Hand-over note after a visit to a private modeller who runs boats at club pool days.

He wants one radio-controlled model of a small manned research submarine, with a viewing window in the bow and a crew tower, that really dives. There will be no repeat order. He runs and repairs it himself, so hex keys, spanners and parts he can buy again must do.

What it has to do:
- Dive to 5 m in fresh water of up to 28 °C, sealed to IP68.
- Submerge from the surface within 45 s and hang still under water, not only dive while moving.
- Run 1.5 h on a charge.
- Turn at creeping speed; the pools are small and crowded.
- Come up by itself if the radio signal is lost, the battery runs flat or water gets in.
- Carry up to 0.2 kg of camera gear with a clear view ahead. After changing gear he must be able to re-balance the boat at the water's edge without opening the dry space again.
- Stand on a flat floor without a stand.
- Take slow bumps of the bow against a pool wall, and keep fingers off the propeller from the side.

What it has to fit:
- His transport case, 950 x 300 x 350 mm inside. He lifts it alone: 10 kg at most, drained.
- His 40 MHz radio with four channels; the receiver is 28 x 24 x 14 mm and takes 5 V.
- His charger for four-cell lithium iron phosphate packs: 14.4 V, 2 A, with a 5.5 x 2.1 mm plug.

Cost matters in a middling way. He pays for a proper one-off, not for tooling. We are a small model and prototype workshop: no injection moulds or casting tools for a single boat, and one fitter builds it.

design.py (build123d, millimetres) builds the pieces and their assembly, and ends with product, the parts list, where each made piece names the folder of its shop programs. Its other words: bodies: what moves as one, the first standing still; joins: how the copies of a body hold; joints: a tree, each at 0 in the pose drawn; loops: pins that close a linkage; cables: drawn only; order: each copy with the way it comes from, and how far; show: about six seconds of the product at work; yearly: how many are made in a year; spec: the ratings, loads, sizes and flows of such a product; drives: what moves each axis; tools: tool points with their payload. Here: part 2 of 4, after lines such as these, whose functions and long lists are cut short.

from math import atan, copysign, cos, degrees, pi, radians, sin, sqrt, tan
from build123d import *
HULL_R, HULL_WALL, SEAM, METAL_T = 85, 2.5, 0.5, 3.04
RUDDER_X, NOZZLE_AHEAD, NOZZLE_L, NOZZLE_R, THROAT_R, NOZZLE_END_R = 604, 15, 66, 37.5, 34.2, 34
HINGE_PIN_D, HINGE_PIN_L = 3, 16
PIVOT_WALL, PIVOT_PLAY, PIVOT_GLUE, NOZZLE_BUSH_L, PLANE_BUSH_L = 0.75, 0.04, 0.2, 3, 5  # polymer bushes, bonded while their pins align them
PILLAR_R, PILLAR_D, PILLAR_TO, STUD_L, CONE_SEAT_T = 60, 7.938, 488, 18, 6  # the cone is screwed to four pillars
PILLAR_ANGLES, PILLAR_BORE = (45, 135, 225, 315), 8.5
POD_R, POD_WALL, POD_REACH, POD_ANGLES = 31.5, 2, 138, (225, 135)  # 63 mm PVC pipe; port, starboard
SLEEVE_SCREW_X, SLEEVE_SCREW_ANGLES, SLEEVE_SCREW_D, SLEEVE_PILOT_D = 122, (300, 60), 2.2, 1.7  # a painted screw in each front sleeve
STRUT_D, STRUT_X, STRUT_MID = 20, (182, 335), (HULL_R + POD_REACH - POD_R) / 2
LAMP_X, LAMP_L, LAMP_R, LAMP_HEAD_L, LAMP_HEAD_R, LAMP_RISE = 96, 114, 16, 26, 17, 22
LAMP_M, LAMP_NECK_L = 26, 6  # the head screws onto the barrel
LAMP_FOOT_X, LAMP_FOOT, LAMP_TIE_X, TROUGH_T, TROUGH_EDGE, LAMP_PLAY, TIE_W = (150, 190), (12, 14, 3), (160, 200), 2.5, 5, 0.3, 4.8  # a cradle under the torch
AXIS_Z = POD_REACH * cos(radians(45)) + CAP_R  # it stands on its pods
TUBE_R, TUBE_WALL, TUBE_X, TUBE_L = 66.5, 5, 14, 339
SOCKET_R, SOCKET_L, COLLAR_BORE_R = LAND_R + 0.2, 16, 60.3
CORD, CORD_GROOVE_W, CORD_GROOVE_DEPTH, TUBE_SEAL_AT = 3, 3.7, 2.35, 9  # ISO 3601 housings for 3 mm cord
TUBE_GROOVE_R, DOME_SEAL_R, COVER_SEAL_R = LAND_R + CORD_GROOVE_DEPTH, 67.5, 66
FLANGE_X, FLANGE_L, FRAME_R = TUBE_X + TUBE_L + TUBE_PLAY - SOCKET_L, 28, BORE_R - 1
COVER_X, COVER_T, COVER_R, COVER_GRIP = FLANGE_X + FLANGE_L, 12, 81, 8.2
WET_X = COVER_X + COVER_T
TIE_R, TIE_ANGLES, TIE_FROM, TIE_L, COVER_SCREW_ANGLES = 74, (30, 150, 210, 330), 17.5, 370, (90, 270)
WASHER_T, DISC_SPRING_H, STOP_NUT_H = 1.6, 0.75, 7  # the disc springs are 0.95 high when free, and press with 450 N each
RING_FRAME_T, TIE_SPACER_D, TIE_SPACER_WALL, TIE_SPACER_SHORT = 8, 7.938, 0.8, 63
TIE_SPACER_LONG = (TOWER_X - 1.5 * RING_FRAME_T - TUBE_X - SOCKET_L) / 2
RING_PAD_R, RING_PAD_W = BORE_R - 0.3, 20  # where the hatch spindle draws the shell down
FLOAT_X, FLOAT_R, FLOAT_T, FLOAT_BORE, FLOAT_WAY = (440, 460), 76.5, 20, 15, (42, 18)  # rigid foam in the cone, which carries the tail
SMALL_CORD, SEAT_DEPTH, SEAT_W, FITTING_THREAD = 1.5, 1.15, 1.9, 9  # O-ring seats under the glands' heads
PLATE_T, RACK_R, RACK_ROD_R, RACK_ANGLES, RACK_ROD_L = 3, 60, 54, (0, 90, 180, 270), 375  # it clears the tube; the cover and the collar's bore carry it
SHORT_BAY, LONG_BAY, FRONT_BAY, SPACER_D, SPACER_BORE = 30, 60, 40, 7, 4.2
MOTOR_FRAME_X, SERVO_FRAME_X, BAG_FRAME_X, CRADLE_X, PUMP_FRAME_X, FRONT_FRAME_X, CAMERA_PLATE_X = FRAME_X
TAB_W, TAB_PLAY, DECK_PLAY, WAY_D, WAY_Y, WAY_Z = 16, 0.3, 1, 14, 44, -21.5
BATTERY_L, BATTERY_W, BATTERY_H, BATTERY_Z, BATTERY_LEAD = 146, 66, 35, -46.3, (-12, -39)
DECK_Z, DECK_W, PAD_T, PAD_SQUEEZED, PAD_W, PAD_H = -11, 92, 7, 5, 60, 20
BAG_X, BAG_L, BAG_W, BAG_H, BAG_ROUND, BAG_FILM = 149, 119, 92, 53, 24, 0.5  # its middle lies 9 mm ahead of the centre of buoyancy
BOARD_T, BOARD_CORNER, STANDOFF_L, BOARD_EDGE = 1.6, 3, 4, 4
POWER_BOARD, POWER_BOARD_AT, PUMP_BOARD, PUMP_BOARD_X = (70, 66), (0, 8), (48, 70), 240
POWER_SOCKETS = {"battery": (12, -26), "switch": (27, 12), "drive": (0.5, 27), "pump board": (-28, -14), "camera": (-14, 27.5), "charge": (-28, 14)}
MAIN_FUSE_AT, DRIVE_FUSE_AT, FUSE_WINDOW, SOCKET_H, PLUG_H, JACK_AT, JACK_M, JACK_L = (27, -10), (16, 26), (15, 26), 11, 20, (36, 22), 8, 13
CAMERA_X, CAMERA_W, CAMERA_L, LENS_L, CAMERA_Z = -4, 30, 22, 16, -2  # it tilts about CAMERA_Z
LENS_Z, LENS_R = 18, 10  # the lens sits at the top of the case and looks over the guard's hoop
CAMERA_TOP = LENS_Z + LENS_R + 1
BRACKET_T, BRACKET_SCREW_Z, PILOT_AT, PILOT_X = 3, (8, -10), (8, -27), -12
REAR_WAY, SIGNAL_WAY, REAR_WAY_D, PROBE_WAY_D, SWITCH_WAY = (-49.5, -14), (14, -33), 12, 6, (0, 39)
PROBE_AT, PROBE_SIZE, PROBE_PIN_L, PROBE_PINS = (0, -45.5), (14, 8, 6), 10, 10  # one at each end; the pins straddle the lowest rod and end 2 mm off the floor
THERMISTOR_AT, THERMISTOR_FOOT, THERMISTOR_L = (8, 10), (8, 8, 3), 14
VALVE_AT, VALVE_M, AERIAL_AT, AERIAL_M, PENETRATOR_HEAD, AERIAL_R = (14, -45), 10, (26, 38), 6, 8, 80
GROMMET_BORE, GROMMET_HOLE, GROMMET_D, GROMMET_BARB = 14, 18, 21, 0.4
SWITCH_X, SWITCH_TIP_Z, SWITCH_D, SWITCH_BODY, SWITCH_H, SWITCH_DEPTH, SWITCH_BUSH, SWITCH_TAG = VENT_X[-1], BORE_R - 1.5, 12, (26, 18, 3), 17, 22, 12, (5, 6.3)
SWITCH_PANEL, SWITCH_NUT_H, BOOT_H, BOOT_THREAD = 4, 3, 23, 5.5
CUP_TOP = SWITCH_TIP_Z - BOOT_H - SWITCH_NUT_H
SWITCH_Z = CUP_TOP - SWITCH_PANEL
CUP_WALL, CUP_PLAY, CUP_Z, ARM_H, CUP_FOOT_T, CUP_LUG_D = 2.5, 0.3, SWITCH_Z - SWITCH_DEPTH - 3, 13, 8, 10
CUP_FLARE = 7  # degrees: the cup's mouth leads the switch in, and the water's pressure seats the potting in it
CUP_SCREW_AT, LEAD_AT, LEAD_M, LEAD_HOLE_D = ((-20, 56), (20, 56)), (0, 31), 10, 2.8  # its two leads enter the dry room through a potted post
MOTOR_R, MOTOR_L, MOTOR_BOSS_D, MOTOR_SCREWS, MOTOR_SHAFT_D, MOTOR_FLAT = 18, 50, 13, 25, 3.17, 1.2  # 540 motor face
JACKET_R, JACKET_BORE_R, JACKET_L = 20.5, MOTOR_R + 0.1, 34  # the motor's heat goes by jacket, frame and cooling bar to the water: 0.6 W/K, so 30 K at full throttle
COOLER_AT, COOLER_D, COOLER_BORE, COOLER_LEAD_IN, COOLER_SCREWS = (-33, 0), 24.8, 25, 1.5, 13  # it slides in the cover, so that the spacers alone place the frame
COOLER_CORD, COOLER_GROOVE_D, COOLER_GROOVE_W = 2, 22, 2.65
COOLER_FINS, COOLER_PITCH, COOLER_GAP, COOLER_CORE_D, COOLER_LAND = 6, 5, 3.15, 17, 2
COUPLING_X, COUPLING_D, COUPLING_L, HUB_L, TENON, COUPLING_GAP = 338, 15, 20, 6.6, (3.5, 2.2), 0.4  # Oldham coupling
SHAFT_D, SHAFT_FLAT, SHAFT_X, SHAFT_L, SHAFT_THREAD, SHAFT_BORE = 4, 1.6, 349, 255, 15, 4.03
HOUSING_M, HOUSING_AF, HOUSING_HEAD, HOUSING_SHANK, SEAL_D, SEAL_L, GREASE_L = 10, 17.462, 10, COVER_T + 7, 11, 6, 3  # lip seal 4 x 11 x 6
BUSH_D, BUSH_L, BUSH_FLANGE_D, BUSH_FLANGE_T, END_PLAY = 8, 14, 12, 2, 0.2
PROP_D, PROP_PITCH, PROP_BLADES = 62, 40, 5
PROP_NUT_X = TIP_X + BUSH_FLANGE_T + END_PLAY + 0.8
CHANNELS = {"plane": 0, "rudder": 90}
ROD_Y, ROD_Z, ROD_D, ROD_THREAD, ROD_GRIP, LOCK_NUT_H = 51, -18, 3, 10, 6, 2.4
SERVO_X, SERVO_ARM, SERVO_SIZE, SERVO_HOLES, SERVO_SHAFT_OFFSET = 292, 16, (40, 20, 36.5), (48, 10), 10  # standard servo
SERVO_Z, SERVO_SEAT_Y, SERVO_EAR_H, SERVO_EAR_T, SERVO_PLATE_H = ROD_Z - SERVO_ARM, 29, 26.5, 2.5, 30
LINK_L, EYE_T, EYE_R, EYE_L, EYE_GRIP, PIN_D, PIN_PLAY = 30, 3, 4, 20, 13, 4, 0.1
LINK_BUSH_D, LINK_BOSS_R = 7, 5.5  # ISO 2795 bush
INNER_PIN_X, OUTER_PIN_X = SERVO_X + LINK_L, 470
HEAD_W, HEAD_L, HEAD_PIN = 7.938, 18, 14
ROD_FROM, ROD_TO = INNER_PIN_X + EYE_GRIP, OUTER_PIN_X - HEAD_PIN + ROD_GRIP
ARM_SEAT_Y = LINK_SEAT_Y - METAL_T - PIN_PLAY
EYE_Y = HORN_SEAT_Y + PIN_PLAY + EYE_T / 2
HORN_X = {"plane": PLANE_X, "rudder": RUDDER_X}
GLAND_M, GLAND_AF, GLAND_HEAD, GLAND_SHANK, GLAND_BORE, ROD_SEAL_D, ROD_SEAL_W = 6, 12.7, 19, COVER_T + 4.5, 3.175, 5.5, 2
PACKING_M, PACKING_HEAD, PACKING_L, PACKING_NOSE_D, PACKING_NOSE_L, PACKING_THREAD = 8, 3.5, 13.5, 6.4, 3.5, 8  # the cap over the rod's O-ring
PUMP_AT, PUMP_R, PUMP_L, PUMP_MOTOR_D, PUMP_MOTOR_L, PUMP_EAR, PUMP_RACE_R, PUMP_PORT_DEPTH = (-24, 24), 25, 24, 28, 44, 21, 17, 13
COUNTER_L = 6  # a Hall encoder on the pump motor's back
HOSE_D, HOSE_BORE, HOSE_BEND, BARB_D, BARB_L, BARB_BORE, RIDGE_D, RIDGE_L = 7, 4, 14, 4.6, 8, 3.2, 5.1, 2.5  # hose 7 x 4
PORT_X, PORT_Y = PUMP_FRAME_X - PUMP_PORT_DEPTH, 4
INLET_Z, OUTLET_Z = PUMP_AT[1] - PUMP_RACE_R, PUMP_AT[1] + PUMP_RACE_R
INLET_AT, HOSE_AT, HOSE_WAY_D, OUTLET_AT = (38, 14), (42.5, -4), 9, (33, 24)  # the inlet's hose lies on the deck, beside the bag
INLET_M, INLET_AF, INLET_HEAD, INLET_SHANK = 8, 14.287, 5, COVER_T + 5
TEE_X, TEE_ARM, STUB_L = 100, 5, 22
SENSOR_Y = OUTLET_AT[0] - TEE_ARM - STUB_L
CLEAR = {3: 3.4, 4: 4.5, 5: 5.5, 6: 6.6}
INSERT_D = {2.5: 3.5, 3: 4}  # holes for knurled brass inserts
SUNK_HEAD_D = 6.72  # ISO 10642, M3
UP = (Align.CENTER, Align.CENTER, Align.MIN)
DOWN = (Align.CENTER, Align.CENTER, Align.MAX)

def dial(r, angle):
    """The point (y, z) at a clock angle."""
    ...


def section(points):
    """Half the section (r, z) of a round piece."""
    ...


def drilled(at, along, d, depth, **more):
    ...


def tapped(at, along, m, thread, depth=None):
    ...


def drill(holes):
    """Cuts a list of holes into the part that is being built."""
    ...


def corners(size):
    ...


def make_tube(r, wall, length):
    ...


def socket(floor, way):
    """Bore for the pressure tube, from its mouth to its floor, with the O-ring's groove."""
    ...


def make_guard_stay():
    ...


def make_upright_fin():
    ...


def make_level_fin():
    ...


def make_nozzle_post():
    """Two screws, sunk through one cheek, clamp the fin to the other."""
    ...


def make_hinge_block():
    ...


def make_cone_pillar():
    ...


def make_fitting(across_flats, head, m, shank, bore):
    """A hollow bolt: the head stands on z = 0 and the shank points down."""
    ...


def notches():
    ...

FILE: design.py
FLANGE_HOLES = [*[drilled((*dial(TIE_R, angle), FLANGE_L), (0, 0, -1), CLEAR[6], FLANGE_L + 1) for angle in TIE_ANGLES],
                *[tapped((*dial(TIE_R, angle), FLANGE_L), (0, 0, -1), 6, 18) for angle in COVER_SCREW_ANGLES]]


def make_rear_flange():
    bore_r = TUBE_R - TUBE_WALL + 0.2
    with BuildPart() as flange:
        revolve(section([*socket(SOCKET_L, -1), (bore_r, SOCKET_L), (bore_r, FLANGE_L - 0.5), (bore_r + 0.5, FLANGE_L), (FRAME_R - 1, FLANGE_L), (FRAME_R, FLANGE_L - 1), (FRAME_R, 1), (FRAME_R - 1, 0)]), Axis.Z)
        with BuildSketch(Plane.XY.offset(FLANGE_L)):  # groove for the cover's O-ring
            Circle(COVER_SEAL_R + CORD_GROOVE_W / 2)
            Circle(COVER_SEAL_R - CORD_GROOVE_W / 2, mode=Mode.SUBTRACT)
        extrude(amount=-CORD_GROOVE_DEPTH, mode=Mode.SUBTRACT)
        extrude(notches(), FLANGE_L, mode=Mode.SUBTRACT)
        drill(FLANGE_HOLES)
    return flange.part


def turned_on(point, angle):
    """A point (y, z) of the plane's gear, as it lies for the channel at that clock angle."""
    return tuple(Vector(point).rotate(Axis.Z, -angle))[:2]


PASSAGES = [((0, 0), HOUSING_M), (INLET_AT, INLET_M), (VALVE_AT, VALVE_M), (AERIAL_AT, AERIAL_M), (LEAD_AT, LEAD_M), *[(turned_on((ROD_Y, ROD_Z), angle), GLAND_M) for angle in CHANNELS.values()]]
COVER_WET_HOLES = [
    *[drilled((*dial(TIE_R, angle), COVER_T), (0, 0, -1), CLEAR[6], COVER_T + 1) for angle in TIE_ANGLES + COVER_SCREW_ANGLES],
    *[drilled((*place, COVER_T), (0, 0, -1), m + 0.2, COVER_T + 1) for place, m in PASSAGES],
    *[tapped((*place, COVER_T), (0, 0, -1), 4, COVER_GRIP + 1.1, COVER_GRIP + 2.2) for place in (*[dial(PILLAR_R, angle) for angle in PILLAR_ANGLES], *CUP_SCREW_AT)],
]
COVER_DRY_HOLES = [tapped((*dial(RACK_ROD_R, angle), 0), (0, 0, 1), 4, COVER_GRIP + 1.1, COVER_GRIP + 2.2) for angle in RACK_ANGLES]


def make_rear_cover():
    with BuildPart() as cover:
        Cylinder(COVER_R, COVER_T, align=UP)
        extrude(notches(), COVER_T, mode=Mode.SUBTRACT)
        for place, m in PASSAGES:
            with Locations((*place, COVER_T)):
                Cylinder(m / 2 + SEAT_W, SEAT_DEPTH, align=DOWN, mode=Mode.SUBTRACT)
        with Locations(COOLER_AT):  # bore for the cooling bar, with a lead-in for its O-ring
            Hole(COOLER_BORE / 2)
            Cone(COOLER_BORE / 2 + COOLER_LEAD_IN * tan(radians(30)), COOLER_BORE / 2, COOLER_LEAD_IN, align=UP, mode=Mode.SUBTRACT)
        drill(COVER_WET_HOLES + COVER_DRY_HOLES)
    return cover.part


CUP_ROOM = (SWITCH_BODY[1] + 2 * CUP_PLAY, SWITCH_BODY[0] + 2 * CUP_PLAY, SWITCH_BODY[2])
TAG_EDGE_X = SWITCH_X - SWITCH_TAG[1] / 2
LEAD_HOLES = [drilled((TAG_EDGE_X, way * SWITCH_TAG[0], LEAD_AT[1]), (-1, 0, 0), LEAD_HOLE_D, CUP_ROOM[0]) for way in (1, -1)]


def cup_mouth():
    """The cup's room under the switch's body, which widens downward."""
    with BuildPart() as mouth:
        with BuildSketch(Plane.XY.offset(SWITCH_Z - SWITCH_H).reverse()):
            with Locations((SWITCH_X, 0)):
                RectangleRounded(*CUP_ROOM)
        extrude(amount=SWITCH_Z - SWITCH_H - CUP_Z, taper=-CUP_FLARE)
    return mouth.part


def make_switch_bracket():
    """Along x: a foot on the cover, two webs, and a cup that is open below."""
    length, width = (size + 2 * CUP_WALL for size in CUP_ROOM[:2])
    with BuildPart() as bracket:
        with BuildSketch(Plane.YZ.offset(WET_X)):
            SlotCenterPoint((0, CUP_SCREW_AT[0][1]), CUP_SCREW_AT[0], CUP_LUG_D)
            with Locations((0, CUP_TOP - ARM_H / 2)):
                Rectangle(width, ARM_H)
        extrude(amount=CUP_FOOT_T)
        with Locations(*[(WET_X, way * (width - CUP_WALL) / 2, CUP_TOP) for way in (1, -1)]):
            Box(SWITCH_X - WET_X, CUP_WALL, ARM_H, align=(Align.MIN, Align.CENTER, Align.MAX))
        for size, top, mode in (((length, width, CUP_ROOM[2] + CUP_WALL), CUP_TOP, Mode.ADD), (CUP_ROOM, SWITCH_Z, Mode.SUBTRACT)):
            with BuildSketch(Plane.XY.offset(CUP_Z)):
                with Locations((SWITCH_X, 0)):
                    RectangleRounded(*size)
            extrude(amount=top - CUP_Z, mode=mode)
        add(cup_mouth(), mode=Mode.SUBTRACT)
        drill([drilled((SWITCH_X, 0, SWITCH_Z), (0, 0, 1), SWITCH_D + 0.4, SWITCH_PANEL), *LEAD_HOLES, *[drilled((WET_X, *place), (1, 0, 0), CLEAR[4], CUP_FOOT_T) for place in CUP_SCREW_AT]])
    return bracket.part


def make_switch_potting():
    """Placed like the bracket. It is poured into the cup's mouth, over the switch's tags and leads, and takes its shape."""
    with BuildPart() as potting:
        add(cup_mouth())
        with Locations(*[(SWITCH_X, way * SWITCH_TAG[0], SWITCH_Z) for way in (1, -1)]):
            Box(SWITCH_TAG[1], 0.8, SWITCH_DEPTH, align=DOWN, mode=Mode.SUBTRACT)
        drill(LEAD_HOLES)
    return potting.part


RING_FRAME_HOLES = [tapped((0, RING_PAD_R, RING_FRAME_T / 2), (0, -1, 0), 4, 11, 12.5)]


def make_ring_frame():
    with BuildPart() as ring:
        with BuildSketch():
            Circle(RING_PAD_R)
            Rectangle(RING_PAD_W, HULL_R, align=(Align.CENTER, Align.MIN), mode=Mode.INTERSECT)
            Circle(FRAME_R)
            Circle(TUBE_R + 0.5, mode=Mode.SUBTRACT)
            with Locations(*[dial(TIE_R, angle) for angle in TIE_ANGLES]):
                Circle(3.2, mode=Mode.SUBTRACT)
            add(notches(), mode=Mode.SUBTRACT)
        extrude(amount=RING_FRAME_T)
        drill(RING_FRAME_HOLES)
    return ring.part


FLOAT_HOLES = [drilled((*dial(PILLAR_R, angle), FLOAT_T), (0, 0, -1), PILLAR_BORE, FLOAT_T + 3) for angle in PILLAR_ANGLES]


def make_stern_float():
    """It comes off with the cone, along the pillars and past the shaft and the links."""
    with BuildPart() as foam:
        with BuildSketch():
            Circle(FLOAT_R)
            Circle(FLOAT_BORE / 2, mode=Mode.SUBTRACT)
            for angle in CHANNELS.values():
                with Locations(Rot(0, 0, -angle) * Pos(FLOAT_WAY[0], ROD_Z)):
                    RectangleRounded(FLOAT_R, FLOAT_WAY[1], 5, align=(Align.MIN, Align.CENTER), mode=Mode.SUBTRACT)
        extrude(amount=FLOAT_T)
        drill(FLOAT_HOLES)
    return foam.part


def make_long_tie_spacer():
    return make_tube(TIE_SPACER_D / 2, TIE_SPACER_WALL, TIE_SPACER_LONG)


def make_short_tie_spacer():
    return make_tube(TIE_SPACER_D / 2, TIE_SPACER_WALL, TIE_SPACER_SHORT)


# ---------------------------------------------------------------- Rack
def make_frame(holes=(), slots=()):
    """A rack frame, seen from aft. holes: (place, d); slots: (place, width, height)."""
    with BuildPart() as frame:
        with BuildSketch():
            Circle(RACK_R)
            for place, d in [*holes, *[(dial(RACK_ROD_R, angle), 4.3) for angle in RACK_ANGLES]]:
                with Locations(place):
                    Circle(d / 2, mode=Mode.SUBTRACT)
            for place, width, height in slots:
                with Locations(place):
                    if min(width, height) > 2 * PLATE_T:
                        RectangleRounded(width, height, 3, mode=Mode.SUBTRACT)
                    else:
                        Rectangle(width, height, mode=Mode.SUBTRACT)
        extrude(amount=PLATE_T)
    return frame.part


def channel_slots(place, width, height):
    return [(turned_on(place, angle), *((height, width) if angle else (width, height))) for angle in CHANNELS.values()]


def sunk_holes(size, centre):
    """For a board's screws, whose heads lie flush toward the battery and the bag."""
    return [drilled((centre[0] + u, centre[1] + v, PLATE_T), (0, 0, -1), CLEAR[3], PLATE_T + 1, countersink=SUNK_HEAD_D) for u, v in corners(size)]


DECK_X = (FRONT_FRAME_X + PLATE_T + SERVO_FRAME_X) / 2
FRONT_FRAME_HOLES, DECK_HOLES = sunk_holes(POWER_BOARD, POWER_BOARD_AT), sunk_holes(PUMP_BOARD, (PUMP_BOARD_X - DECK_X, 0))
SERVO_SLOTS = channel_slots((SERVO_SEAT_Y - PLATE_T / 2, SERVO_Z), PLATE_T + TAB_PLAY, TAB_W + TAB_PLAY)
DECK_SLOT = ((0, DECK_Z + PLATE_T / 2), TAB_W + TAB_PLAY, PLATE_T + TAB_PLAY)
SIDE_WAYS = [((way * WAY_Y, WAY_Z), WAY_D) for way in (-1, 1)]
MOTOR_SCREW_AT = [(0, way * MOTOR_SCREWS / 2) for way in (-1, 1)]
COOLER_SCREW_AT = [(COOLER_AT[0] + way * COOLER_SCREWS / 2, COOLER_AT[1]) for way in (-1, 1)]
MOTOR_WINDOWS = [((0, -32), 36, 16), ((35, -3), 22, 16), ((-24, 41), 18, 12)]  # clear of the heat's way from motor to cooling bar
PUMP_SCREW_AT = [(PUMP_AT[0] + way * PUMP_EAR, PUMP_AT[1] + way * PUMP_EAR) for way in (-1, 1)]
SERVO_LEAD_Y = SERVO_SEAT_Y - SERVO_EAR_H + 4


def make_motor_frame():
    return make_frame([((0, 0), MOTOR_BOSS_D + 0.2), (INLET_AT, HOSE_WAY_D), (SWITCH_WAY, GROMMET_HOLE), (AERIAL_AT, GROMMET_HOLE), *[(place, CLEAR[3]) for place in MOTOR_SCREW_AT + COOLER_SCREW_AT]],
                      [*SERVO_SLOTS, *MOTOR_WINDOWS, *channel_slots((ROD_Y + 4, ROD_Z), 20, 12)])


def make_servo_frame():
    return make_frame([(HOSE_AT, HOSE_WAY_D), (REAR_WAY, REAR_WAY_D), (SIGNAL_WAY, REAR_WAY_D), (PROBE_AT, PROBE_WAY_D)], [*SERVO_SLOTS, DECK_SLOT])


def make_bag_frame():
    """Deck, hose and bag pass through its window; below them it stops the battery."""
    with BuildPart() as frame:
        add(make_frame(SIDE_WAYS))
        with BuildSketch():
            with Locations((0, DECK_Z)):
                Rectangle(BAG_W + 1, BAG_H / 2, align=(Align.CENTER, Align.MIN))
                RectangleRounded(BAG_W + 1, BAG_H + PLATE_T + 0.5, BAG_ROUND, align=(Align.CENTER, Align.MIN))
        extrude(amount=PLATE_T, mode=Mode.SUBTRACT)
    return frame.part


def make_battery_frame(holes):
    """Battery and deck lie in its window."""
    with BuildPart() as frame:
        add(make_frame([*SIDE_WAYS, (HOSE_AT, HOSE_WAY_D), *holes]))
        with BuildSketch():
            with Locations((0, BATTERY_Z)):
                Rectangle(BATTERY_W + 0.6, BATTERY_H + 2, align=(Align.CENTER, Align.MIN))
            with Locations((0, DECK_Z)):
                Rectangle(DECK_W + 0.4, PLATE_T + TAB_PLAY, align=(Align.CENTER, Align.MIN))
        extrude(amount=PLATE_T, mode=Mode.SUBTRACT)
    return frame.part


def make_cradle():
    return make_battery_frame([(OUTLET_AT, HOSE_WAY_D + 3)])


def make_pump_frame():
    return make_battery_frame([(PUMP_AT, PUMP_MOTOR_D + 0.4), (OUTLET_AT, HOSE_WAY_D + 1), *[(place, CLEAR[3]) for place in PUMP_SCREW_AT]])


def make_front_frame():
    with BuildPart() as frame:
        add(make_frame(SIDE_WAYS, [DECK_SLOT, (BATTERY_LEAD, 14, 9)]))
        drill(FRONT_FRAME_HOLES)
    return frame.part


def on_power_board(place):
    return POWER_BOARD_AT[0] - place[0], POWER_BOARD_AT[1] + place[1]


def make_camera_plate():
    """It carries the charging socket, and has a window for each blade fuse."""
    return make_frame([(PILOT_AT, 7), (on_power_board(POWER_SOCKETS["camera"]), 8), (JACK_AT, JACK_M + 0.2), *[((0, z), CLEAR[3]) for z in BRACKET_SCREW_Z]],
                      [(on_power_board(MAIN_FUSE_AT), *FUSE_WINDOW), (on_power_board(DRIVE_FUSE_AT), *reversed(FUSE_WINDOW))])


def make_tabbed_plate(length, width):
    with BuildPart() as plate:
        with BuildSketch():
            Rectangle(length, width)
            Rectangle(length + 2 * PLATE_T - TAB_PLAY, TAB_W)
        extrude(amount=PLATE_T)
    return plate.part


def make_bag_deck():
    """The pump board hangs under its aft end."""
    with BuildPart() as deck:
        add(make_tabbed_plate(SERVO_FRAME_X - FRONT_FRAME_X - PLATE_T - DECK_PLAY, DECK_W))
        drill(DECK_HOLES)
    return deck.part


SERVO_MID_X = SERVO_X + SERVO_SHAFT_OFFSET
SERVO_PLATE_X = MOTOR_FRAME_X - LONG_BAY / 2
SERVO_SCREW_AT = [(u * SERVO_HOLES[0] / 2, v * SERVO_HOLES[1] / 2) for u in (-1, 1) for v in (-1, 1)]


def make_servo_plate():
    with BuildPart() as plate:
        add(make_tabbed_plate(LONG_BAY - TAB_PLAY, SERVO_PLATE_H))
        with BuildSketch():
            with Locations((SERVO_MID_X - SERVO_PLATE_X, 0)):
                Rectangle(SERVO_SIZE[0] + 0.5, SERVO_SIZE[1] + 0.5)
                with Locations(*SERVO_SCREW_AT):
                    Circle(CLEAR[3] / 2)
        extrude(amount=PLATE_T, mode=Mode.SUBTRACT)
    return plate.part


def make_short_spacer():
    return make_tube(SPACER_D / 2, (SPACER_D - SPACER_BORE) / 2, SHORT_BAY)


def make_long_spacer():
    return make_tube(SPACER_D / 2, (SPACER_D - SPACER_BORE) / 2, LONG_BAY)


def make_front_spacer():
    return make_tube(SPACER_D / 2, (SPACER_D - SPACER_BORE) / 2, FRONT_BAY)


def make_battery_pad():
    with BuildPart() as pad:
        Box(PAD_W, PAD_H, PAD_T, align=UP)
    return pad.part


def make_board(size):
    with BuildPart() as board:
        with BuildSketch():
            RectangleRounded(*size, BOARD_CORNER)
            with Locations(*corners(size)):
                Circle(1.6, mode=Mode.SUBTRACT)
        extrude(amount=BOARD_T)
    return board.part


def make_power_board():
    return make_board(POWER_BOARD)


def make_pump_board():
    return make_board(PUMP_BOARD)


CAMERA_SCREW_X = CAMERA_X - CAMERA_L / 2
PILOT_D = 8


def make_camera_bracket():
    """Stands on the camera plate, z toward the bow."""
    inner, ear, chin = CAMERA_W / 2, CAMERA_PLATE_X - CAMERA_SCREW_X, CAMERA_PLATE_X - PILOT_X
    with BuildPart() as bracket:
        with Locations((0, CAMERA_Z)):
            Box(2 * (inner + BRACKET_T), CAMERA_W, BRACKET_T, align=UP)
        for side in (1, -1):
            with BuildSketch(Plane.YZ.offset(side * inner)):
                with Locations((CAMERA_Z, 0)):
                    Trapezoid(CAMERA_W, ear, 80, align=(Align.CENTER, Align.MIN))
                with Locations((CAMERA_Z, ear)):
                    Circle(CAMERA_W / 2 - ear * tan(radians(10)))
                    Circle(CLEAR[3] / 2, mode=Mode.SUBTRACT)
            extrude(amount=side * BRACKET_T)
        with Locations((-PILOT_AT[0], PILOT_AT[1])):  # sleeve for the status lamp
            Cylinder(PILOT_D / 2 + 2.5, chin, align=UP)
            Box(PILOT_D + 2, 14, BRACKET_T, align=(Align.CENTER, Align.MIN, Align.MIN))
            Hole(PILOT_D / 2 + 0.15)
        with Locations(*[(0, z) for z in BRACKET_SCREW_Z]):
            Hole(CLEAR[3] / 2)
    return bracket.part


# ---------------------------------------------------------------- Drive and steering gear
SHAFT_FLAT_L = 8


def make_propeller_shaft():
    """Its aft end is threaded M4 for the propeller."""
    with BuildPart() as shaft:
        Cylinder(SHAFT_D / 2, SHAFT_L, align=UP)
        chamfer(shaft.edges().filter_by(GeomType.CIRCLE), 0.5)
        with Locations((0, SHAFT_FLAT, 0)):
            Box(SHAFT_D, SHAFT_D, SHAFT_FLAT_L, align=(Align.CENTER, Align.MIN, Align.MIN), mode=Mode.SUBTRACT)
    return shaft.part


def make_motor_jacket():
    """Bonded on the can with its end flush with the motor's face."""
    with BuildPart() as jacket:
        revolve(section([(JACKET_BORE_R, 0), (JACKET_R, 0), (JACKET_R, JACKET_L), (JACKET_BORE_R + 0.5, JACKET_L), (JACKET_BORE_R, JACKET_L - 0.5)]), Axis.Z)
    return jacket.part


COOLER_X = MOTOR_FRAME_X + PLATE_T
COOLER_SEAL_AT = COVER_X + (COVER_T + COOLER_LEAD_IN) / 2 - COOLER_X
COOLER_GAPS = [WET_X - COOLER_X + COOLER_LAND + k * COOLER_PITCH for k in range(COOLER_FINS)]
COOLER_L = COOLER_GAPS[-1] + COOLER_PITCH + 1
COOLER_HOLES = [tapped((y - COOLER_AT[0], 0, 0), (0, 0, 1), 3, 9) for y, _ in COOLER_SCREW_AT]


def make_cooling_bar():
    """Its foot lies on the motor frame, on heat-conducting paste; its fins stand in the water."""
    r = COOLER_D / 2
    grooves = [(COOLER_GROOVE_D, COOLER_SEAL_AT - COOLER_GROOVE_W / 2, COOLER_GROOVE_W), *[(COOLER_CORE_D, z, COOLER_GAP) for z in COOLER_GAPS]]
    steps = [point for d, z, width in grooves for point in ((r, z), (d / 2, z), (d / 2, z + width), (r, z + width))]
    with BuildPart() as bar:
        revolve(section([(0, 0), (r, 0), *steps, (r, COOLER_L - 1.5), (r - 0.8, COOLER_L), (0, COOLER_L)]), Axis.Z)
        drill(COOLER_HOLES)
    return bar.part


HOUSING = dict(across_flats=HOUSING_AF, head=HOUSING_HEAD, m=HOUSING_M, shank=HOUSING_SHANK, bore=SHAFT_BORE)
GLAND = dict(across_flats=GLAND_AF, head=GLAND_HEAD, m=GLAND_M, shank=GLAND_SHANK, bore=GLAND_BORE)
INLET = dict(across_flats=INLET_AF, head=INLET_HEAD, m=INLET_M, shank=INLET_SHANK, bore=BARB_BORE - 0.2)


def make_shaft_housing():
    """The shaft's front bush, with a seat for the lip seal and a grease room behind it."""
    floor = HOUSING_HEAD - SEAL_L
    with BuildPart() as housing:
        add(make_fitting(**HOUSING))
        revolve(section([(0, floor - GREASE_L), (4, floor - GREASE_L), (4, floor), (SEAL_D / 2, floor), (SEAL_D / 2, HOUSING_HEAD - 1), (SEAL_D / 2 + 0.4, HOUSING_HEAD), (0, HOUSING_HEAD)]), Axis.Z, mode=Mode.SUBTRACT)
    return housing.part


PACKING = dict(across_flats=GLAND_AF, head=PACKING_HEAD, m=PACKING_M, shank=PACKING_L, bore=GLAND_BORE)
GLAND_HOLES = [drilled((0, 0, GLAND_HEAD), (0, 0, -1), 6.8, PACKING_L, tap=PACKING_M, tap_depth=PACKING_L - 1.9), drilled((0, 0, GLAND_HEAD), (0, 0, -1), ROD_SEAL_D, PACKING_L + ROD_SEAL_W)]


def make_rod_gland():
    """The rod's O-ring lies in an open recess, under the gland's cap."""
    with BuildPart() as gland:
        add(make_fitting(**GLAND))
        drill(GLAND_HOLES)
    return gland.part


def make_gland_cap():
    nose_r, nose = PACKING_NOSE_D / 2, PACKING_NOSE_L - PACKING_L
    with BuildPart() as cap:
        add(make_fitting(**PACKING))
        revolve(section([(nose_r, -PACKING_L), (nose_r, nose), (PACKING_M / 2, nose + 0.8), (PACKING_M, nose + 0.8), (PACKING_M, -PACKING_L)]), Axis.Z, mode=Mode.SUBTRACT)
        revolve(section([(nose_r, nose + PACKING_THREAD), (nose_r, 0), (PACKING_M, 0), (PACKING_M, nose + PACKING_THREAD)]), Axis.Z, mode=Mode.SUBTRACT)  # thread relief
    return cap.part


def make_water_inlet():
    with BuildPart() as inlet:
        add(make_fitting(**INLET))
        end = -INLET_SHANK - BARB_L
        revolve(section([(INLET["bore"] / 2, end), (HOSE_BORE / 2, end), (RIDGE_D / 2, end + RIDGE_L), (BARB_D / 2, end + RIDGE_L), (BARB_D / 2, -INLET_SHANK), (INLET["bore"] / 2, -INLET_SHANK)]), Axis.Z)
    return inlet.part


def make_tail_bush():
    r, bore_r = BUSH_D / 2, SHAFT_BORE / 2
    with BuildPart() as bush:
        revolve(section([(bore_r + 0.6, -BUSH_L), (r - 0.5, -BUSH_L), (r, 0.5 - BUSH_L), (r, 0), (BUSH_FLANGE_D / 2, 0), (BUSH_FLANGE_D / 2, BUSH_FLANGE_T), (bore_r, BUSH_FLANGE_T), (bore_r, 0.6 - BUSH_L)]), Axis.Z)
    return bush.part


def make_push_rod():
    """Threaded M3 at both ends; it slides in the gland's O-ring."""
    with BuildPart() as rod:
        Cylinder(ROD_D / 2, ROD_TO - ROD_FROM, align=UP)
        chamfer(rod.edges().filter_by(GeomType.CIRCLE), 0.4)
    return rod.part


HEAD_HOLES = [tapped((0, 0, 0), (0, 0, 1), 3, ROD_GRIP + 1.5, ROD_GRIP + 3), tapped((HEAD_W / 2, 0, HEAD_PIN), (-1, 0, 0), 3, HEAD_W + 1.5)]


def make_rod_head():
    with BuildPart() as head:
        Box(HEAD_W, HEAD_W, HEAD_L, align=UP)
        drill(HEAD_HOLES)
    return head.part


LINK_HOLES = [drilled((0, 0, METAL_T), (0, 0, -1), LINK_BUSH_D + 0.1, METAL_T + 3), tapped((LINK_L, 0, METAL_T), (0, 0, -1), 3, METAL_T + 1.5)]


def make_servo_link():
    with BuildPart() as link:
        with BuildSketch():
            with Locations((LINK_L / 2, 0)):
                SlotCenterToCenter(LINK_L, 2 * EYE_R)
            Circle(LINK_BOSS_R)
        extrude(amount=METAL_T)
        drill(LINK_HOLES)
    return link.part


# ---------------------------------------------------------------- Standard parts
def make_screw(m, length, head_d, head_h, key, button=False):
    with BuildPart() as screw:
        crown = [(head_d / 2, 0.15 * head_h), (0.42 * head_d, 0.52 * head_h), (0.25 * head_d, head_h)] if button else [(head_d / 2, 0.9 * head_h), (0.45 * head_d, head_h)]
        revolve(section([(0, -length), (0.38 * m, -length), (m / 2, 0.12 * m - length), (m / 2, 0), (head_d / 2, 0), *crown, (0, head_h)]), Axis.Z)
        with BuildSketch(Plane.XY.offset(head_h)):
            RegularPolygon(key / 2, 6, major_radius=False)
        extrude(amount=-0.55 * head_h, mode=Mode.SUBTRACT)
    return screw.part


def make_cap_screw(m, length):
    return make_screw(m, length, *{3: (5.5, 3, 2.5), 4: (7, 4, 3), 6: (10, 6, 5)}[m])


def make_button_screw(m, length):
    return make_screw(m, length, *{2.5: (4.7, 1.4, 1.5), 3: (5.7, 1.65, 2), 5: (9.5, 2.75, 3)}[m], button=True)


def make_sunk_screw(length):
    """M3; its top face is z = 0."""
    with BuildPart() as screw:
        revolve(section([(0, -length), (1.15, -length), (1.5, 0.36 - length), (1.5, 1.5 - SUNK_HEAD_D / 2), (SUNK_HEAD_D / 2, 0), (0, 0)]), Axis.Z)
        with BuildSketch():
            RegularPolygon(1, 6, major_radius=False)
        extrude(amount=-1.1, mode=Mode.SUBTRACT)
    return screw.part


def make_sleeve_screw():
    """A pan head, 6.5 long, that cuts its own thread."""
    r = SLEEVE_SCREW_D / 2
    with BuildPart() as screw:
        revolve(section([(0, -6.5), (0.2, -6.5), (r, -4.74), (r, 0), (2.1, 0), (2.1, 1.06), (1.4, 1.83), (0, 1.83)]), Axis.Z)
        with Locations((0, 0, 1.83)):
            for turn in (0, 90):
                Box(2, 0.5, 1, rotation=(0, 0, turn), align=DOWN, mode=Mode.SUBTRACT)
    return screw.part


def make_set_screw():
    with BuildPart() as screw:
        revolve(section([(0, -4), (1.15, -4), (1.5, -3.64), (1.5, 0), (0, 0)]), Axis.Z)
        with BuildSketch():
            RegularPolygon(0.75, 6, major_radius=False)
        extrude(amount=-1.5, mode=Mode.SUBTRACT)
    return screw.part


PIN_L = EYE_T + 2 * PIN_PLAY


def make_shoulder_screw():
    """The shoulder stands on z = 0."""
    with BuildPart() as screw:
        revolve(section([(0, -4), (1.15, -4), (1.5, -3.64), (1.5, 0), (PIN_D / 2, 0), (PIN_D / 2, PIN_L), (3, PIN_L), (3, PIN_L + 2.5), (0, PIN_L + 2.5)]), Axis.Z)
        with BuildSketch(Plane.XY.offset(PIN_L + 2.5)):
            RegularPolygon(1, 6, major_radius=False)
        extrude(amount=-1.6, mode=Mode.SUBTRACT)
    return screw.part


def make_nut(m, across_flats, height):
    with BuildPart() as nut:
        with BuildSketch():
            RegularPolygon(across_flats / 2, 6, major_radius=False)
            Circle(m / 2, mode=Mode.SUBTRACT)
        extrude(amount=height)
        flat, corner = across_flats / 2, 0.58 * across_flats
        drop = 0.8 * (corner - flat)
        revolve(section([(0, 0), (flat - 0.01, 0), (corner, drop), (corner, height - drop), (flat - 0.01, height), (0, height)]), Axis.Z, mode=Mode.INTERSECT)
    return nut.part


def make_rod(d, length):
    """Studding, from z = 0 downward."""
    with BuildPart() as rod:
        Cylinder(d / 2, length, align=DOWN)
    return rod.part


def make_insert(m, length):
    with BuildPart() as insert:
        Cylinder(INSERT_D[m] / 2, length, align=DOWN)
        Hole(m / 2)
    return insert.part

def make_nylon_nut(m, across_flats, hexagon, height):
    with BuildPart() as nut:
        add(make_nut(m, across_flats, hexagon))
        revolve(section([(m / 2, hexagon), (0.47 * across_flats, hexagon), (0.47 * across_flats, height - 0.7), (0.4 * across_flats, height), (m / 2, height)]), Axis.Z)
    return nut.part


DOME_NUT_THREAD = 8.5


def make_dome_nut():
    with BuildPart() as nut:
        add(make_nut(6, 10, 6))
        revolve(section([(3, 6), (4.75, 6), (4.75, 12, 4.5), (0, 12), (0, DOME_NUT_THREAD), (3, DOME_NUT_THREAD)]), Axis.Z)
    return nut.part


def make_disc_spring():
    """As it is pressed."""
    with BuildPart() as spring:
        revolve(section([(3.1, DISC_SPRING_H - 0.6), (6, 0), (6, 0.6), (3.1, DISC_SPRING_H)]), Axis.Z)
    return spring.part


def make_charge_jack():
    """Its flange stands on z = 0."""
    with BuildPart() as jack:
        revolve(section([(0, -JACK_L), (3.25, -JACK_L), (3.25, -8), (JACK_M / 2, -8), (JACK_M / 2, 0), (5, 0), (5, 2), (2.85, 2), (2.85, -7.9), (0, -7.9)]), Axis.Z)
    return jack.part


def make_lamp_tie():
    """Round the torch and its cradle."""
    with BuildPart() as tie:
        with BuildSketch():
            with PolarLocations(LAMP_R + 3.5, 1, start_angle=-35):
                RectangleRounded(4.5, 6, 1)
            Circle(LAMP_R + TROUGH_T / 2 + 1.2)
            Circle(LAMP_R + TROUGH_T / 2, mode=Mode.SUBTRACT)
        extrude(amount=TIE_W / 2, both=True)
    return tie.part


def make_grommet():
    """A snap bushing: its head lies under z = 0, and its barbs catch behind the frame."""
    bore_r, hole_r, r, catch = GROMMET_BORE / 2, GROMMET_HOLE / 2, GROMMET_D / 2, PLATE_T + 0.2
    with BuildPart() as grommet:
        revolve(section([(bore_r, -1.5, 1), (r, -1.5, 1), (r, 0), (hole_r - 0.05, 0), (hole_r - 0.05, catch), (hole_r + GROMMET_BARB, catch), (hole_r - 0.6, catch + 3), (bore_r, catch + 3, 1)]), Axis.Z)
    return grommet.part


def make_hinge_pin():
    with BuildPart() as pin:
        Cylinder(HINGE_PIN_D / 2, HINGE_PIN_L, align=UP)
        chamfer(pin.edges().filter_by(GeomType.CIRCLE), 0.3)
    return pin.part


def make_pivot_bush(pin_d, length):
    return make_tube(pin_d / 2 + PIVOT_WALL, PIVOT_WALL - PIVOT_PLAY / 2, length)


def make_o_ring(bore, cord):
    with BuildPart() as ring:
        Torus((bore + cord) / 2, cord / 2)
    return ring.part


def make_lip_seal():
    r = SHAFT_D / 2
    with BuildPart() as seal:
        revolve(section([(r + 0.6, 0), (SEAL_D / 2 + 0.1, 0), (SEAL_D / 2 + 0.1, SEAL_L - 1), (SEAL_D / 2 - 0.2, SEAL_L), (SEAL_D / 2 - 1.2, SEAL_L), (SEAL_D / 2 - 1.2, 1.5), (r + 1.3, 1.5), (r + 1.2, 5), (r + 0.3, 5), (r - 0.15, 4)]), Axis.Z)
    return seal.part


def make_eye_end():
    """The eye lies on z and the shank points along x."""
    with BuildPart() as eye:
        with BuildSketch():
            Circle(EYE_R)
            Rectangle(9, 4.6, align=(Align.MIN, Align.CENTER))
            Circle(PIN_D / 2 + 0.04, mode=Mode.SUBTRACT)
        extrude(amount=EYE_T / 2, both=True)
        with BuildSketch(Plane.YZ.offset(8.5)):
            Circle(2.75)
        extrude(amount=EYE_L - 8.5)
        drill([drilled((EYE_L, 0, 0), (-1, 0, 0), 3, 9)])
    return eye.part


# ---------------------------------------------------------------- Bought units
def make_motor_case():
    """Its face is z = 0 and its shaft points up."""
    with BuildPart() as motor:
        revolve(section([(1.62, 4), (MOTOR_BOSS_D / 2, 4), (MOTOR_BOSS_D / 2, 0), (MOTOR_R, 0, 1.5), (MOTOR_R, -MOTOR_L, 1), (6, -MOTOR_L), (6, -MOTOR_L - 4), (0, -MOTOR_L - 4), (0, -MOTOR_L + 2),
                         (1.62, -MOTOR_L + 2), (1.62, -42), (12, -42), (12, -8), (1.62, -8)]), Axis.Z)
        for y, z in MOTOR_TAGS:
            with Locations((y, z, -MOTOR_L)):
                Box(1, 4, 5, align=DOWN)
        drill([drilled((*place, 0), (0, 0, -1), 3, 5) for place in MOTOR_SCREW_AT])
    return motor.part


MOTOR_TAGS = [(-12, 3), (-7, 11)]
MOTOR_SHAFT_L = SHAFT_X - MOTOR_FRAME_X - 2


def make_motor_rotor():
    with BuildPart() as rotor:
        r = MOTOR_SHAFT_D / 2
        revolve(section([(0, MOTOR_SHAFT_L), (r, MOTOR_SHAFT_L), (r, -8.2), (11.5, -8.2), (11.5, -41.8), (r, -41.8), (r, -MOTOR_L + 2.2), (0, -MOTOR_L + 2.2)]), Axis.Z)
        with Locations((0, MOTOR_FLAT, MOTOR_SHAFT_L)):
            Box(4, 4, 8, align=(Align.CENTER, Align.MIN, Align.MAX), mode=Mode.SUBTRACT)
    return rotor.part


def make_coupling_hub(bore, turn):
    """Its back is z = 0 and its tenon, turned from x, points up; the set screw comes from y."""
    with BuildPart() as hub:
        with BuildSketch(Plane.XY.offset(HUB_L)):
            Circle(COUPLING_D / 2)
            Rectangle(COUPLING_D + 1, TENON[0], rotation=turn, mode=Mode.INTERSECT)
        extrude(amount=TENON[1])
        Cylinder(COUPLING_D / 2, HUB_L, align=UP)
        drill([drilled((0, 0, 0), (0, 0, 1), bore, COUPLING_L), drilled((0, COUPLING_D / 2, HUB_L / 2), (0, -1, 0), 3, COUPLING_D / 2)])
    return hub.part


def make_coupling_disc():
    """About its middle; it slides on the two tenons, which lie across each other."""
    half = COUPLING_L / 2 - HUB_L - COUPLING_GAP
    with BuildPart() as disc:
        Cylinder(COUPLING_D / 2, 2 * half)
        for way, turn in ((-1, 0), (1, 90)):
            with Locations((0, 0, way * half)):
                Box(2 * COUPLING_D, TENON[0], 2 * TENON[1], rotation=(0, 0, turn), mode=Mode.SUBTRACT)
        Hole(3)
    return disc.part


PROP_X = PROP_NUT_X + 3.2


def make_propeller():
    """Left-handed, so that going ahead tightens its thread; a nut jammed against it holds it going astern."""
    with BuildPart() as blade:
        for r, chord in ((4, 9), (11, 14), (19, 18), (26, 15), (PROP_D / 2 - 0.3, 6)):
            with BuildSketch(Plane.YZ.offset(r)):
                with Locations((0, RUDDER_X - PROP_X - 1)):
                    SlotOverall(chord, 1.2, rotation=-degrees(atan(PROP_PITCH / (2 * pi * r))))
        loft()
    with BuildPart() as propeller:
        revolve(section([(0, 0), (5.5, 0), (5.5, 16, 8), (1, 23), (0, 23)]), Axis.Z)
        with PolarLocations(0, PROP_BLADES):
            add(blade.part)
        drill([drilled((0, 0, 0), (0, 0, 1), SHAFT_D, 12)])
    return propeller.part


SERVO_TOP = SERVO_SIZE[2] - SERVO_EAR_H


def make_servo_case():
    """The ears stand on z = 0; the output is on the z axis."""
    with BuildPart() as servo:
        with Locations((SERVO_SHAFT_OFFSET, 0, -SERVO_EAR_H)):
            Box(*SERVO_SIZE, align=UP)
        fillet(servo.edges().filter_by(Axis.Z), 1.5)
        with BuildSketch():
            with Locations((SERVO_SHAFT_OFFSET, 0)):
                RectangleRounded(SERVO_HOLES[0] + 6, SERVO_SIZE[1] - 2, 1.5)
                with Locations(*SERVO_SCREW_AT):
                    Circle(1.7, mode=Mode.SUBTRACT)
        extrude(amount=SERVO_EAR_T)
        Cylinder(7, SERVO_TOP + 2, align=UP)
        drill([drilled((0, 0, SERVO_TOP + 2), (0, 0, -1), 6, 10)])
    return servo.part


def make_servo_arm():
    top = ARM_SEAT_Y - SERVO_SEAT_Y
    with BuildPart() as arm:
        revolve(section([(0, SERVO_TOP - 7.9), (2.97, SERVO_TOP - 7.9), (2.97, SERVO_TOP + 2.1), (4.5, SERVO_TOP + 2.1), (4.5, top), (2.5, top), (2.5, top - 1), (0, top - 1)]), Axis.Z)
        with BuildSketch(Plane.XY.offset(top)):
            with Locations((0, -SERVO_ARM / 2 - 3)):
                SlotCenterToCenter(SERVO_ARM - 6, 7, rotation=90)
            with Locations((0, -SERVO_ARM)):
                Circle(1.5, mode=Mode.SUBTRACT)
        extrude(amount=-3)
    return arm.part


def make_pump_case():
    """Its mounting face is z = 0, the head below and the gear motor above; the ports point along x."""
    reach, level = PORT_Y - PUMP_AT[0], -PUMP_PORT_DEPTH
    ears = [(y - PUMP_AT[0], z - PUMP_AT[1]) for y, z in PUMP_SCREW_AT]
    with BuildPart() as pump:
        Cylinder(PUMP_R, PUMP_L, align=DOWN)
        Cylinder(PUMP_MOTOR_D / 2, PUMP_MOTOR_L, align=UP)
        with BuildSketch():
            SlotCenterPoint((0, 0), ears[0], 9)
            with Locations(*ears):
                Circle(1.5, mode=Mode.SUBTRACT)
        extrude(amount=-5)
        for way in (1, -1):
            with Locations(Plane((0, way * PUMP_RACE_R, level), z_dir=(1, 0, 0))):
                Cylinder(HOSE_D / 2 + 1, reach, align=UP)
                Cylinder(BARB_D / 2, reach + BARB_L, align=UP)
                Cylinder(BARB_BORE / 2, reach + BARB_L, align=UP, mode=Mode.SUBTRACT)
        with BuildSketch(Plane.YZ):  # the pump's own hose, round its race
            with Locations((PUMP_RACE_R, level)):
                Circle(BARB_BORE / 2)
        revolve(axis=Axis.Z, revolution_arc=180, mode=Mode.SUBTRACT)
        drill([drilled((0, 0, -PUMP_L), (0, 0, 1), 2 * PUMP_RACE_R - 5, PUMP_L - 4), drilled((0, 0, -PUMP_L), (0, 0, 1), 5, PUMP_L + 10)])
    return pump.part


def make_pump_counter():
    with BuildPart() as counter:
        Cylinder(PUMP_MOTOR_D / 2, COUNTER_L, align=UP)
        chamfer(counter.edges().sort_by(Axis.Z)[-1], 1)
    return counter.part


def make_pump_rotor():
    with BuildPart() as rotor:
        revolve(section([(0, 9.9), (2.47, 9.9), (2.47, -4.1), (14, -4.1), (14, -7), (3, -7), (3, -22), (0, -22)]), Axis.Z)
        with Locations((0, 0, -7)):
            with PolarLocations(9.3, 3):
                Cylinder(5, 13, align=DOWN)
    return rotor.part


def make_hose(port_z, place, *onward):
    """From a port of the pump to starboard, down to a place (y, z), and on aft through some points."""
    start = Vector(PORT_X, PORT_Y, port_z)
    with BuildPart() as hose:
        with BuildLine():
            FilletPolyline(start, start + (0, HOSE_BEND + 1, 0), (PORT_X, *place), *onward, radius=HOSE_BEND)
        with BuildSketch(Plane(start, z_dir=(0, 1, 0))):
            Circle(HOSE_D / 2)
            Circle(HOSE_BORE / 2, mode=Mode.SUBTRACT)
        sweep()
    return hose.part


def make_tee():
    with BuildPart() as tee:
        arms = [Plane((0, 0, 0), z_dir=way) for way in ((1, 0, 0), (-1, 0, 0), (0, 0, -1))]
        with Locations(*arms):
            Cylinder(BARB_D / 2, TEE_ARM + BARB_L, align=UP)
        Box(2 * TEE_ARM, 8, 2 * TEE_ARM)
        with Locations(*arms):
            Cylinder(BARB_BORE / 2, TEE_ARM + BARB_L, align=UP, mode=Mode.SUBTRACT)
    return tee.part


BAG_SPIGOT_X = TEE_X + TEE_ARM + STUB_L


def make_ballast_bag():
    with BuildPart() as bag:
        for film, mode in ((0, Mode.ADD), (BAG_FILM, Mode.SUBTRACT)):
            with BuildPart(mode=mode) as skin:
                with BuildSketch(Plane.YZ.offset(BAG_X + film)):
                    with Locations((0, DECK_Z + PLATE_T + BAG_H / 2)):
                        RectangleRounded(BAG_W - 2 * film, BAG_H - 2 * film, BAG_ROUND - film)
                extrude(amount=BAG_L - 2 * film)
                fillet(skin.edges().group_by(Axis.X)[0] + skin.edges().group_by(Axis.X)[-1], 7 - film)
        neck = BAG_X + BAG_FILM - BAG_SPIGOT_X
        with Locations(Plane((BAG_X + BAG_FILM, *OUTLET_AT), z_dir=(-1, 0, 0))):
            Cylinder(4.5, neck, align=UP)
            Cylinder(BARB_D / 2, neck + BARB_L, align=UP)
            Cylinder(BARB_BORE / 2, neck + BARB_L, align=UP, mode=Mode.SUBTRACT)
    return bag.part


SENSOR_SIZE = (TEE_X - PUMP_FRAME_X - PLATE_T + 8, 16, 14)


def make_pressure_sensor():
    with BuildPart() as sensor:
        with Locations((8, 0, 0)):
            Box(*SENSOR_SIZE, align=(Align.MAX, Align.CENTER, Align.MAX))
        fillet(sensor.edges().filter_by(Axis.X), 2)
        Cylinder(BARB_D / 2, BARB_L, align=UP)
        drill([drilled((0, 0, BARB_L), (0, 0, -1), 2, BARB_L + 3)])
    return sensor.part


def make_case(size, fins=0):
    """A cased unit that lies on z = 0."""
    with BuildPart() as case:
        Box(*size, align=UP)
        fillet(case.edges().filter_by(Axis.Z), 2)
        if fins:
            with Locations((0, size[1] / 2, size[2])):
                with GridLocations(3, 1, fins, 1):
                    Box(1.4, size[1], 3, align=DOWN, mode=Mode.SUBTRACT)
    return case.part


def make_leak_probe():
    with BuildPart() as probe:
        Box(*PROBE_SIZE, align=UP)
        with Locations(*[Plane((way * PROBE_PINS / 2, -PROBE_SIZE[1] / 2, PROBE_SIZE[2] / 2), z_dir=(0, -1, 0)) for way in (1, -1)]):
            Cylinder(0.6, PROBE_PIN_L, align=UP)
    return probe.part


def make_air_thermistor():
    """A bead on a stalk, which holds it in the free air."""
    with BuildPart() as thermistor:
        Box(*THERMISTOR_FOOT, align=UP)
        revolve(section([(0, 0), (0.8, 0), (0.8, THERMISTOR_L - 4), (1.5, THERMISTOR_L - 3), (1.5, THERMISTOR_L, 1.2), (0, THERMISTOR_L)]), Axis.Z)
    return thermistor.part


def make_main_switch():
    """Its shoulder is z = 0."""
    with BuildPart() as switch:
        with BuildSketch():
            RectangleRounded(*SWITCH_BODY)
        extrude(amount=-SWITCH_H)
        with Locations(*[(way * SWITCH_TAG[0], 0, 0) for way in (1, -1)]):
            Box(0.8, SWITCH_TAG[1], SWITCH_DEPTH, align=DOWN)
        revolve(section([(0, 0), (SWITCH_D / 2, 0), (SWITCH_D / 2, SWITCH_BUSH), (1.8, SWITCH_BUSH), (2.6, SWITCH_BUSH + 16, 2), (0, SWITCH_BUSH + 16)]), Axis.Z)
    return switch.part


def make_switch_boot():
    with BuildPart() as boot:
        with BuildSketch():
            RegularPolygon(8.5, 6, major_radius=False)
        extrude(amount=6)
        revolve(section([(0, 6), (6.5, 6), (4, 11), (4, BOOT_H, 3), (0, BOOT_H)]), Axis.Z)
        revolve(section([(0, 0), (SWITCH_D / 2, 0), (SWITCH_D / 2, BOOT_THREAD), (2.8, 8), (2.8, BOOT_H - 1.5), (0, BOOT_H - 1.5)]), Axis.Z, mode=Mode.SUBTRACT)
    return boot.part


VALVE = dict(across_flats=17, head=6, m=VALVE_M, shank=HOUSING_SHANK, bore=5)
AERIAL_POST = dict(across_flats=13, head=PENETRATOR_HEAD, m=AERIAL_M, shank=GLAND_SHANK, bore=3)
LEAD_POST = dict(across_flats=16, head=PENETRATOR_HEAD, m=LEAD_M, shank=HOUSING_SHANK, bore=6)


def make_relief_valve():
    """Shut; its knob lifts the poppet by hand, and ends in a barb for a test pump's hose."""
    with BuildPart() as valve:
        add(make_fitting(**VALVE))
        revolve(section([(0, 6), (7, 6), (7, 15, 1), (2, 15), (2, 18), (4.5, 18), (4.5, 21, 1), (BARB_D / 2, 21), (BARB_D / 2, 21 + BARB_L - RIDGE_L), (RIDGE_D / 2, 21 + BARB_L - RIDGE_L),
                         (HOSE_BORE / 2, 21 + BARB_L), (0, 21 + BARB_L)]), Axis.Z)
    return valve.part


def make_penetrator(fitting):
    """A hollow bolt, with solid conductors potted in it."""
    with BuildPart() as post:
        add(make_fitting(**fitting))
        with Locations((0, 0, fitting["head"])):
            Cylinder(fitting["bore"] / 2, fitting["head"] + fitting["shank"], align=DOWN)
    return post.part


CAMERA_HOLES = [drilled((way * CAMERA_W / 2, CAMERA_Z - LENS_Z, CAMERA_L / 2), (-way, 0, 0), 3, 6, tap=3, tap_depth=6) for way in (1, -1)]


def make_camera():
    """Its lens lies on z, and its two screws below it."""
    front, neck_r, top = CAMERA_L + LENS_L, LENS_R - 2, CAMERA_TOP - LENS_Z
    with BuildPart() as camera:
        with Locations((0, top)):
            Box(CAMERA_W, CAMERA_TOP - CAMERA_Z + CAMERA_W / 2, CAMERA_L, align=(Align.CENTER, Align.MAX, Align.MIN))
        fillet(camera.edges().filter_by(Axis.Z), 3)
        revolve(section([(0, CAMERA_L), (neck_r, CAMERA_L), (neck_r, front - 7), (LENS_R, front - 7), (LENS_R, front), (neck_r, front), (6, front - 2), (0, front - 1)]), Axis.Z)
        drill(CAMERA_HOLES)
    return camera.part


def make_status_lamp():
    with BuildPart() as lamp:
        revolve(section([(0, -14), (PILOT_D / 2, -14), (PILOT_D / 2, 0), (5.5, 0), (5.5, 18, 5), (0, 18)]), Axis.Z)
    return lamp.part


def make_lamp():
    """The barrel of a small diver's torch, from its neck to its tail."""
    with BuildPart() as lamp:
        ribs = [p for z in (4, 9, 14) for p in ((LAMP_R, z), (LAMP_R - 1, z + 0.5), (LAMP_R - 1, z + 1.5), (LAMP_R, z + 2))]
        revolve(section([(0, -LAMP_NECK_L), (LAMP_M / 2, -LAMP_NECK_L), (LAMP_M / 2, 0), (LAMP_R, 0), *ribs, (LAMP_R, LAMP_L - LAMP_HEAD_L, 4), (0, LAMP_L - LAMP_HEAD_L)]), Axis.Z)
    return lamp.part


def make_lamp_head():
    with BuildPart() as head:
        revolve(section([(0, LAMP_NECK_L + 1), (LAMP_M / 2, LAMP_NECK_L + 1), (LAMP_M / 2, 0), (LAMP_HEAD_R, 0, 1), (LAMP_HEAD_R, LAMP_HEAD_L, 2), (LAMP_HEAD_R - 3, LAMP_HEAD_L), (5, 9), (0, 9)]), Axis.Z)
    return head.part


# ---------------------------------------------------------------- Places
def clock(angle=0):
    return Pos(0, 0, AXIS_Z) * Rot(-angle, 0, 0)


def facing(point, z_dir, x_dir, angle=0):
    return clock(angle) * Plane(point, x_dir=x_dir, z_dir=z_dir).location


def aft(x, y=0, z=0, angle=0):
    return facing((x, y, z), (1, 0, 0), (0, 1, 0), angle)


def fore(x, y=0, z=0, angle=0):
    return facing((x, y, z), (-1, 0, 0), (0, -1, 0), angle)


def out(x, r, angle=0):
    return facing((x, 0, r), (0, 0, 1), (1, 0, 0), angle)


def into(x, r, angle=0):
    return facing((x, 0, r), (0, 0, -1), (1, 0, 0), angle)


def under(x, y, z):
    """z down, x aft."""
    return facing((x, y, z), (0, 0, -1), (1, 0, 0))


def abeam(x, y, z, angle=0, way=1):
    """z to starboard, x aft (or forward)."""
    return facing((x, y, z), (0, 1, 0), (way, 0, 0), angle)


def spot(x, y=0, z=0, angle=0):
    return [round(v, 3) for v in (clock(angle) * Pos(x, y, z)).position]


def upright(x, z):
    """z up, x to starboard."""
    return facing((x, 0, z), (0, 0, 1), (0, 1, 0))


def seat(bore_r, head_d):
    """How far from the axis a flat head lies in a bore."""
    return sqrt(bore_r**2 - (head_d / 2) ** 2)


def lock_nuts(channel):
    """At both ends of the push rod and of the link."""
    return [(INNER_PIN_X + EYE_L, ROD_Y), (OUTER_PIN_X - HEAD_PIN - LOCK_NUT_H, ROD_Y), (OUTER_PIN_X + EYE_L, EYE_Y), (HORN_X[channel] - EYE_L - LOCK_NUT_H, EYE_Y)]


def on_strut(x, angle):
    """The port struts are the starboard ones turned round."""
    return out(x, 0, angle) * Rot(0, 0, 180 * (angle > 180))


PODS = [dial(POD_REACH, angle) for angle in POD_ANGLES]
SLEEVE_PLACES = [clock() * Pos(0, *pod) * Rot(-angle, 0, 0) * Pos(0, 0, -AXIS_Z) for pod, angle in zip(PODS, SLEEVE_SCREW_ANGLES)]
STRUTS = [on_strut(x, angle) for angle in POD_ANGLES for x in STRUT_X]
LAMP_AT = (PODS[0][0], PODS[0][1] + POD_R + LAMP_RISE)
POWER_BOARD_X, PUMP_BOARD_Z = FRONT_FRAME_X - STANDOFF_L, DECK_Z - STANDOFF_L
POWER_SCREWS, PUMP_SCREWS = [hole["at"][:2] for hole in FRONT_FRAME_HOLES], [(DECK_X + hole["at"][0], hole["at"][1]) for hole in DECK_HOLES]
TIE_NUT_X = WET_X + WASHER_T + DISC_SPRING_H
GEARS = list(CHANNELS.values())
LINK_ROD_L = {name: x - OUTER_PIN_X - 2 * EYE_GRIP for name, x in HORN_X.items()}
INLET_HOSE_TO = WET_X - INLET_SHANK
HOSE_ENDS = [
    *[abeam(PORT_X, PORT_Y + 2, z) for z in (INLET_Z, OUTLET_Z)], aft(INLET_HOSE_TO - 5, *INLET_AT),
    *[aft(x, *OUTLET_AT) for x in (TEE_X - TEE_ARM - 5, TEE_X + TEE_ARM + 2, BAG_SPIGOT_X - 5)],
    *[abeam(TEE_X, y, OUTLET_AT[1]) for y in (OUTLET_AT[0] - TEE_ARM - 5, SENSOR_Y + 2)],
]

if __name__ == "__main__":
    stay, upright_fin, level_fin, post, block, pillar = make_guard_stay(), make_upright_fin(), make_level_fin(), make_nozzle_post(), make_hinge_block(), make_cone_pillar()
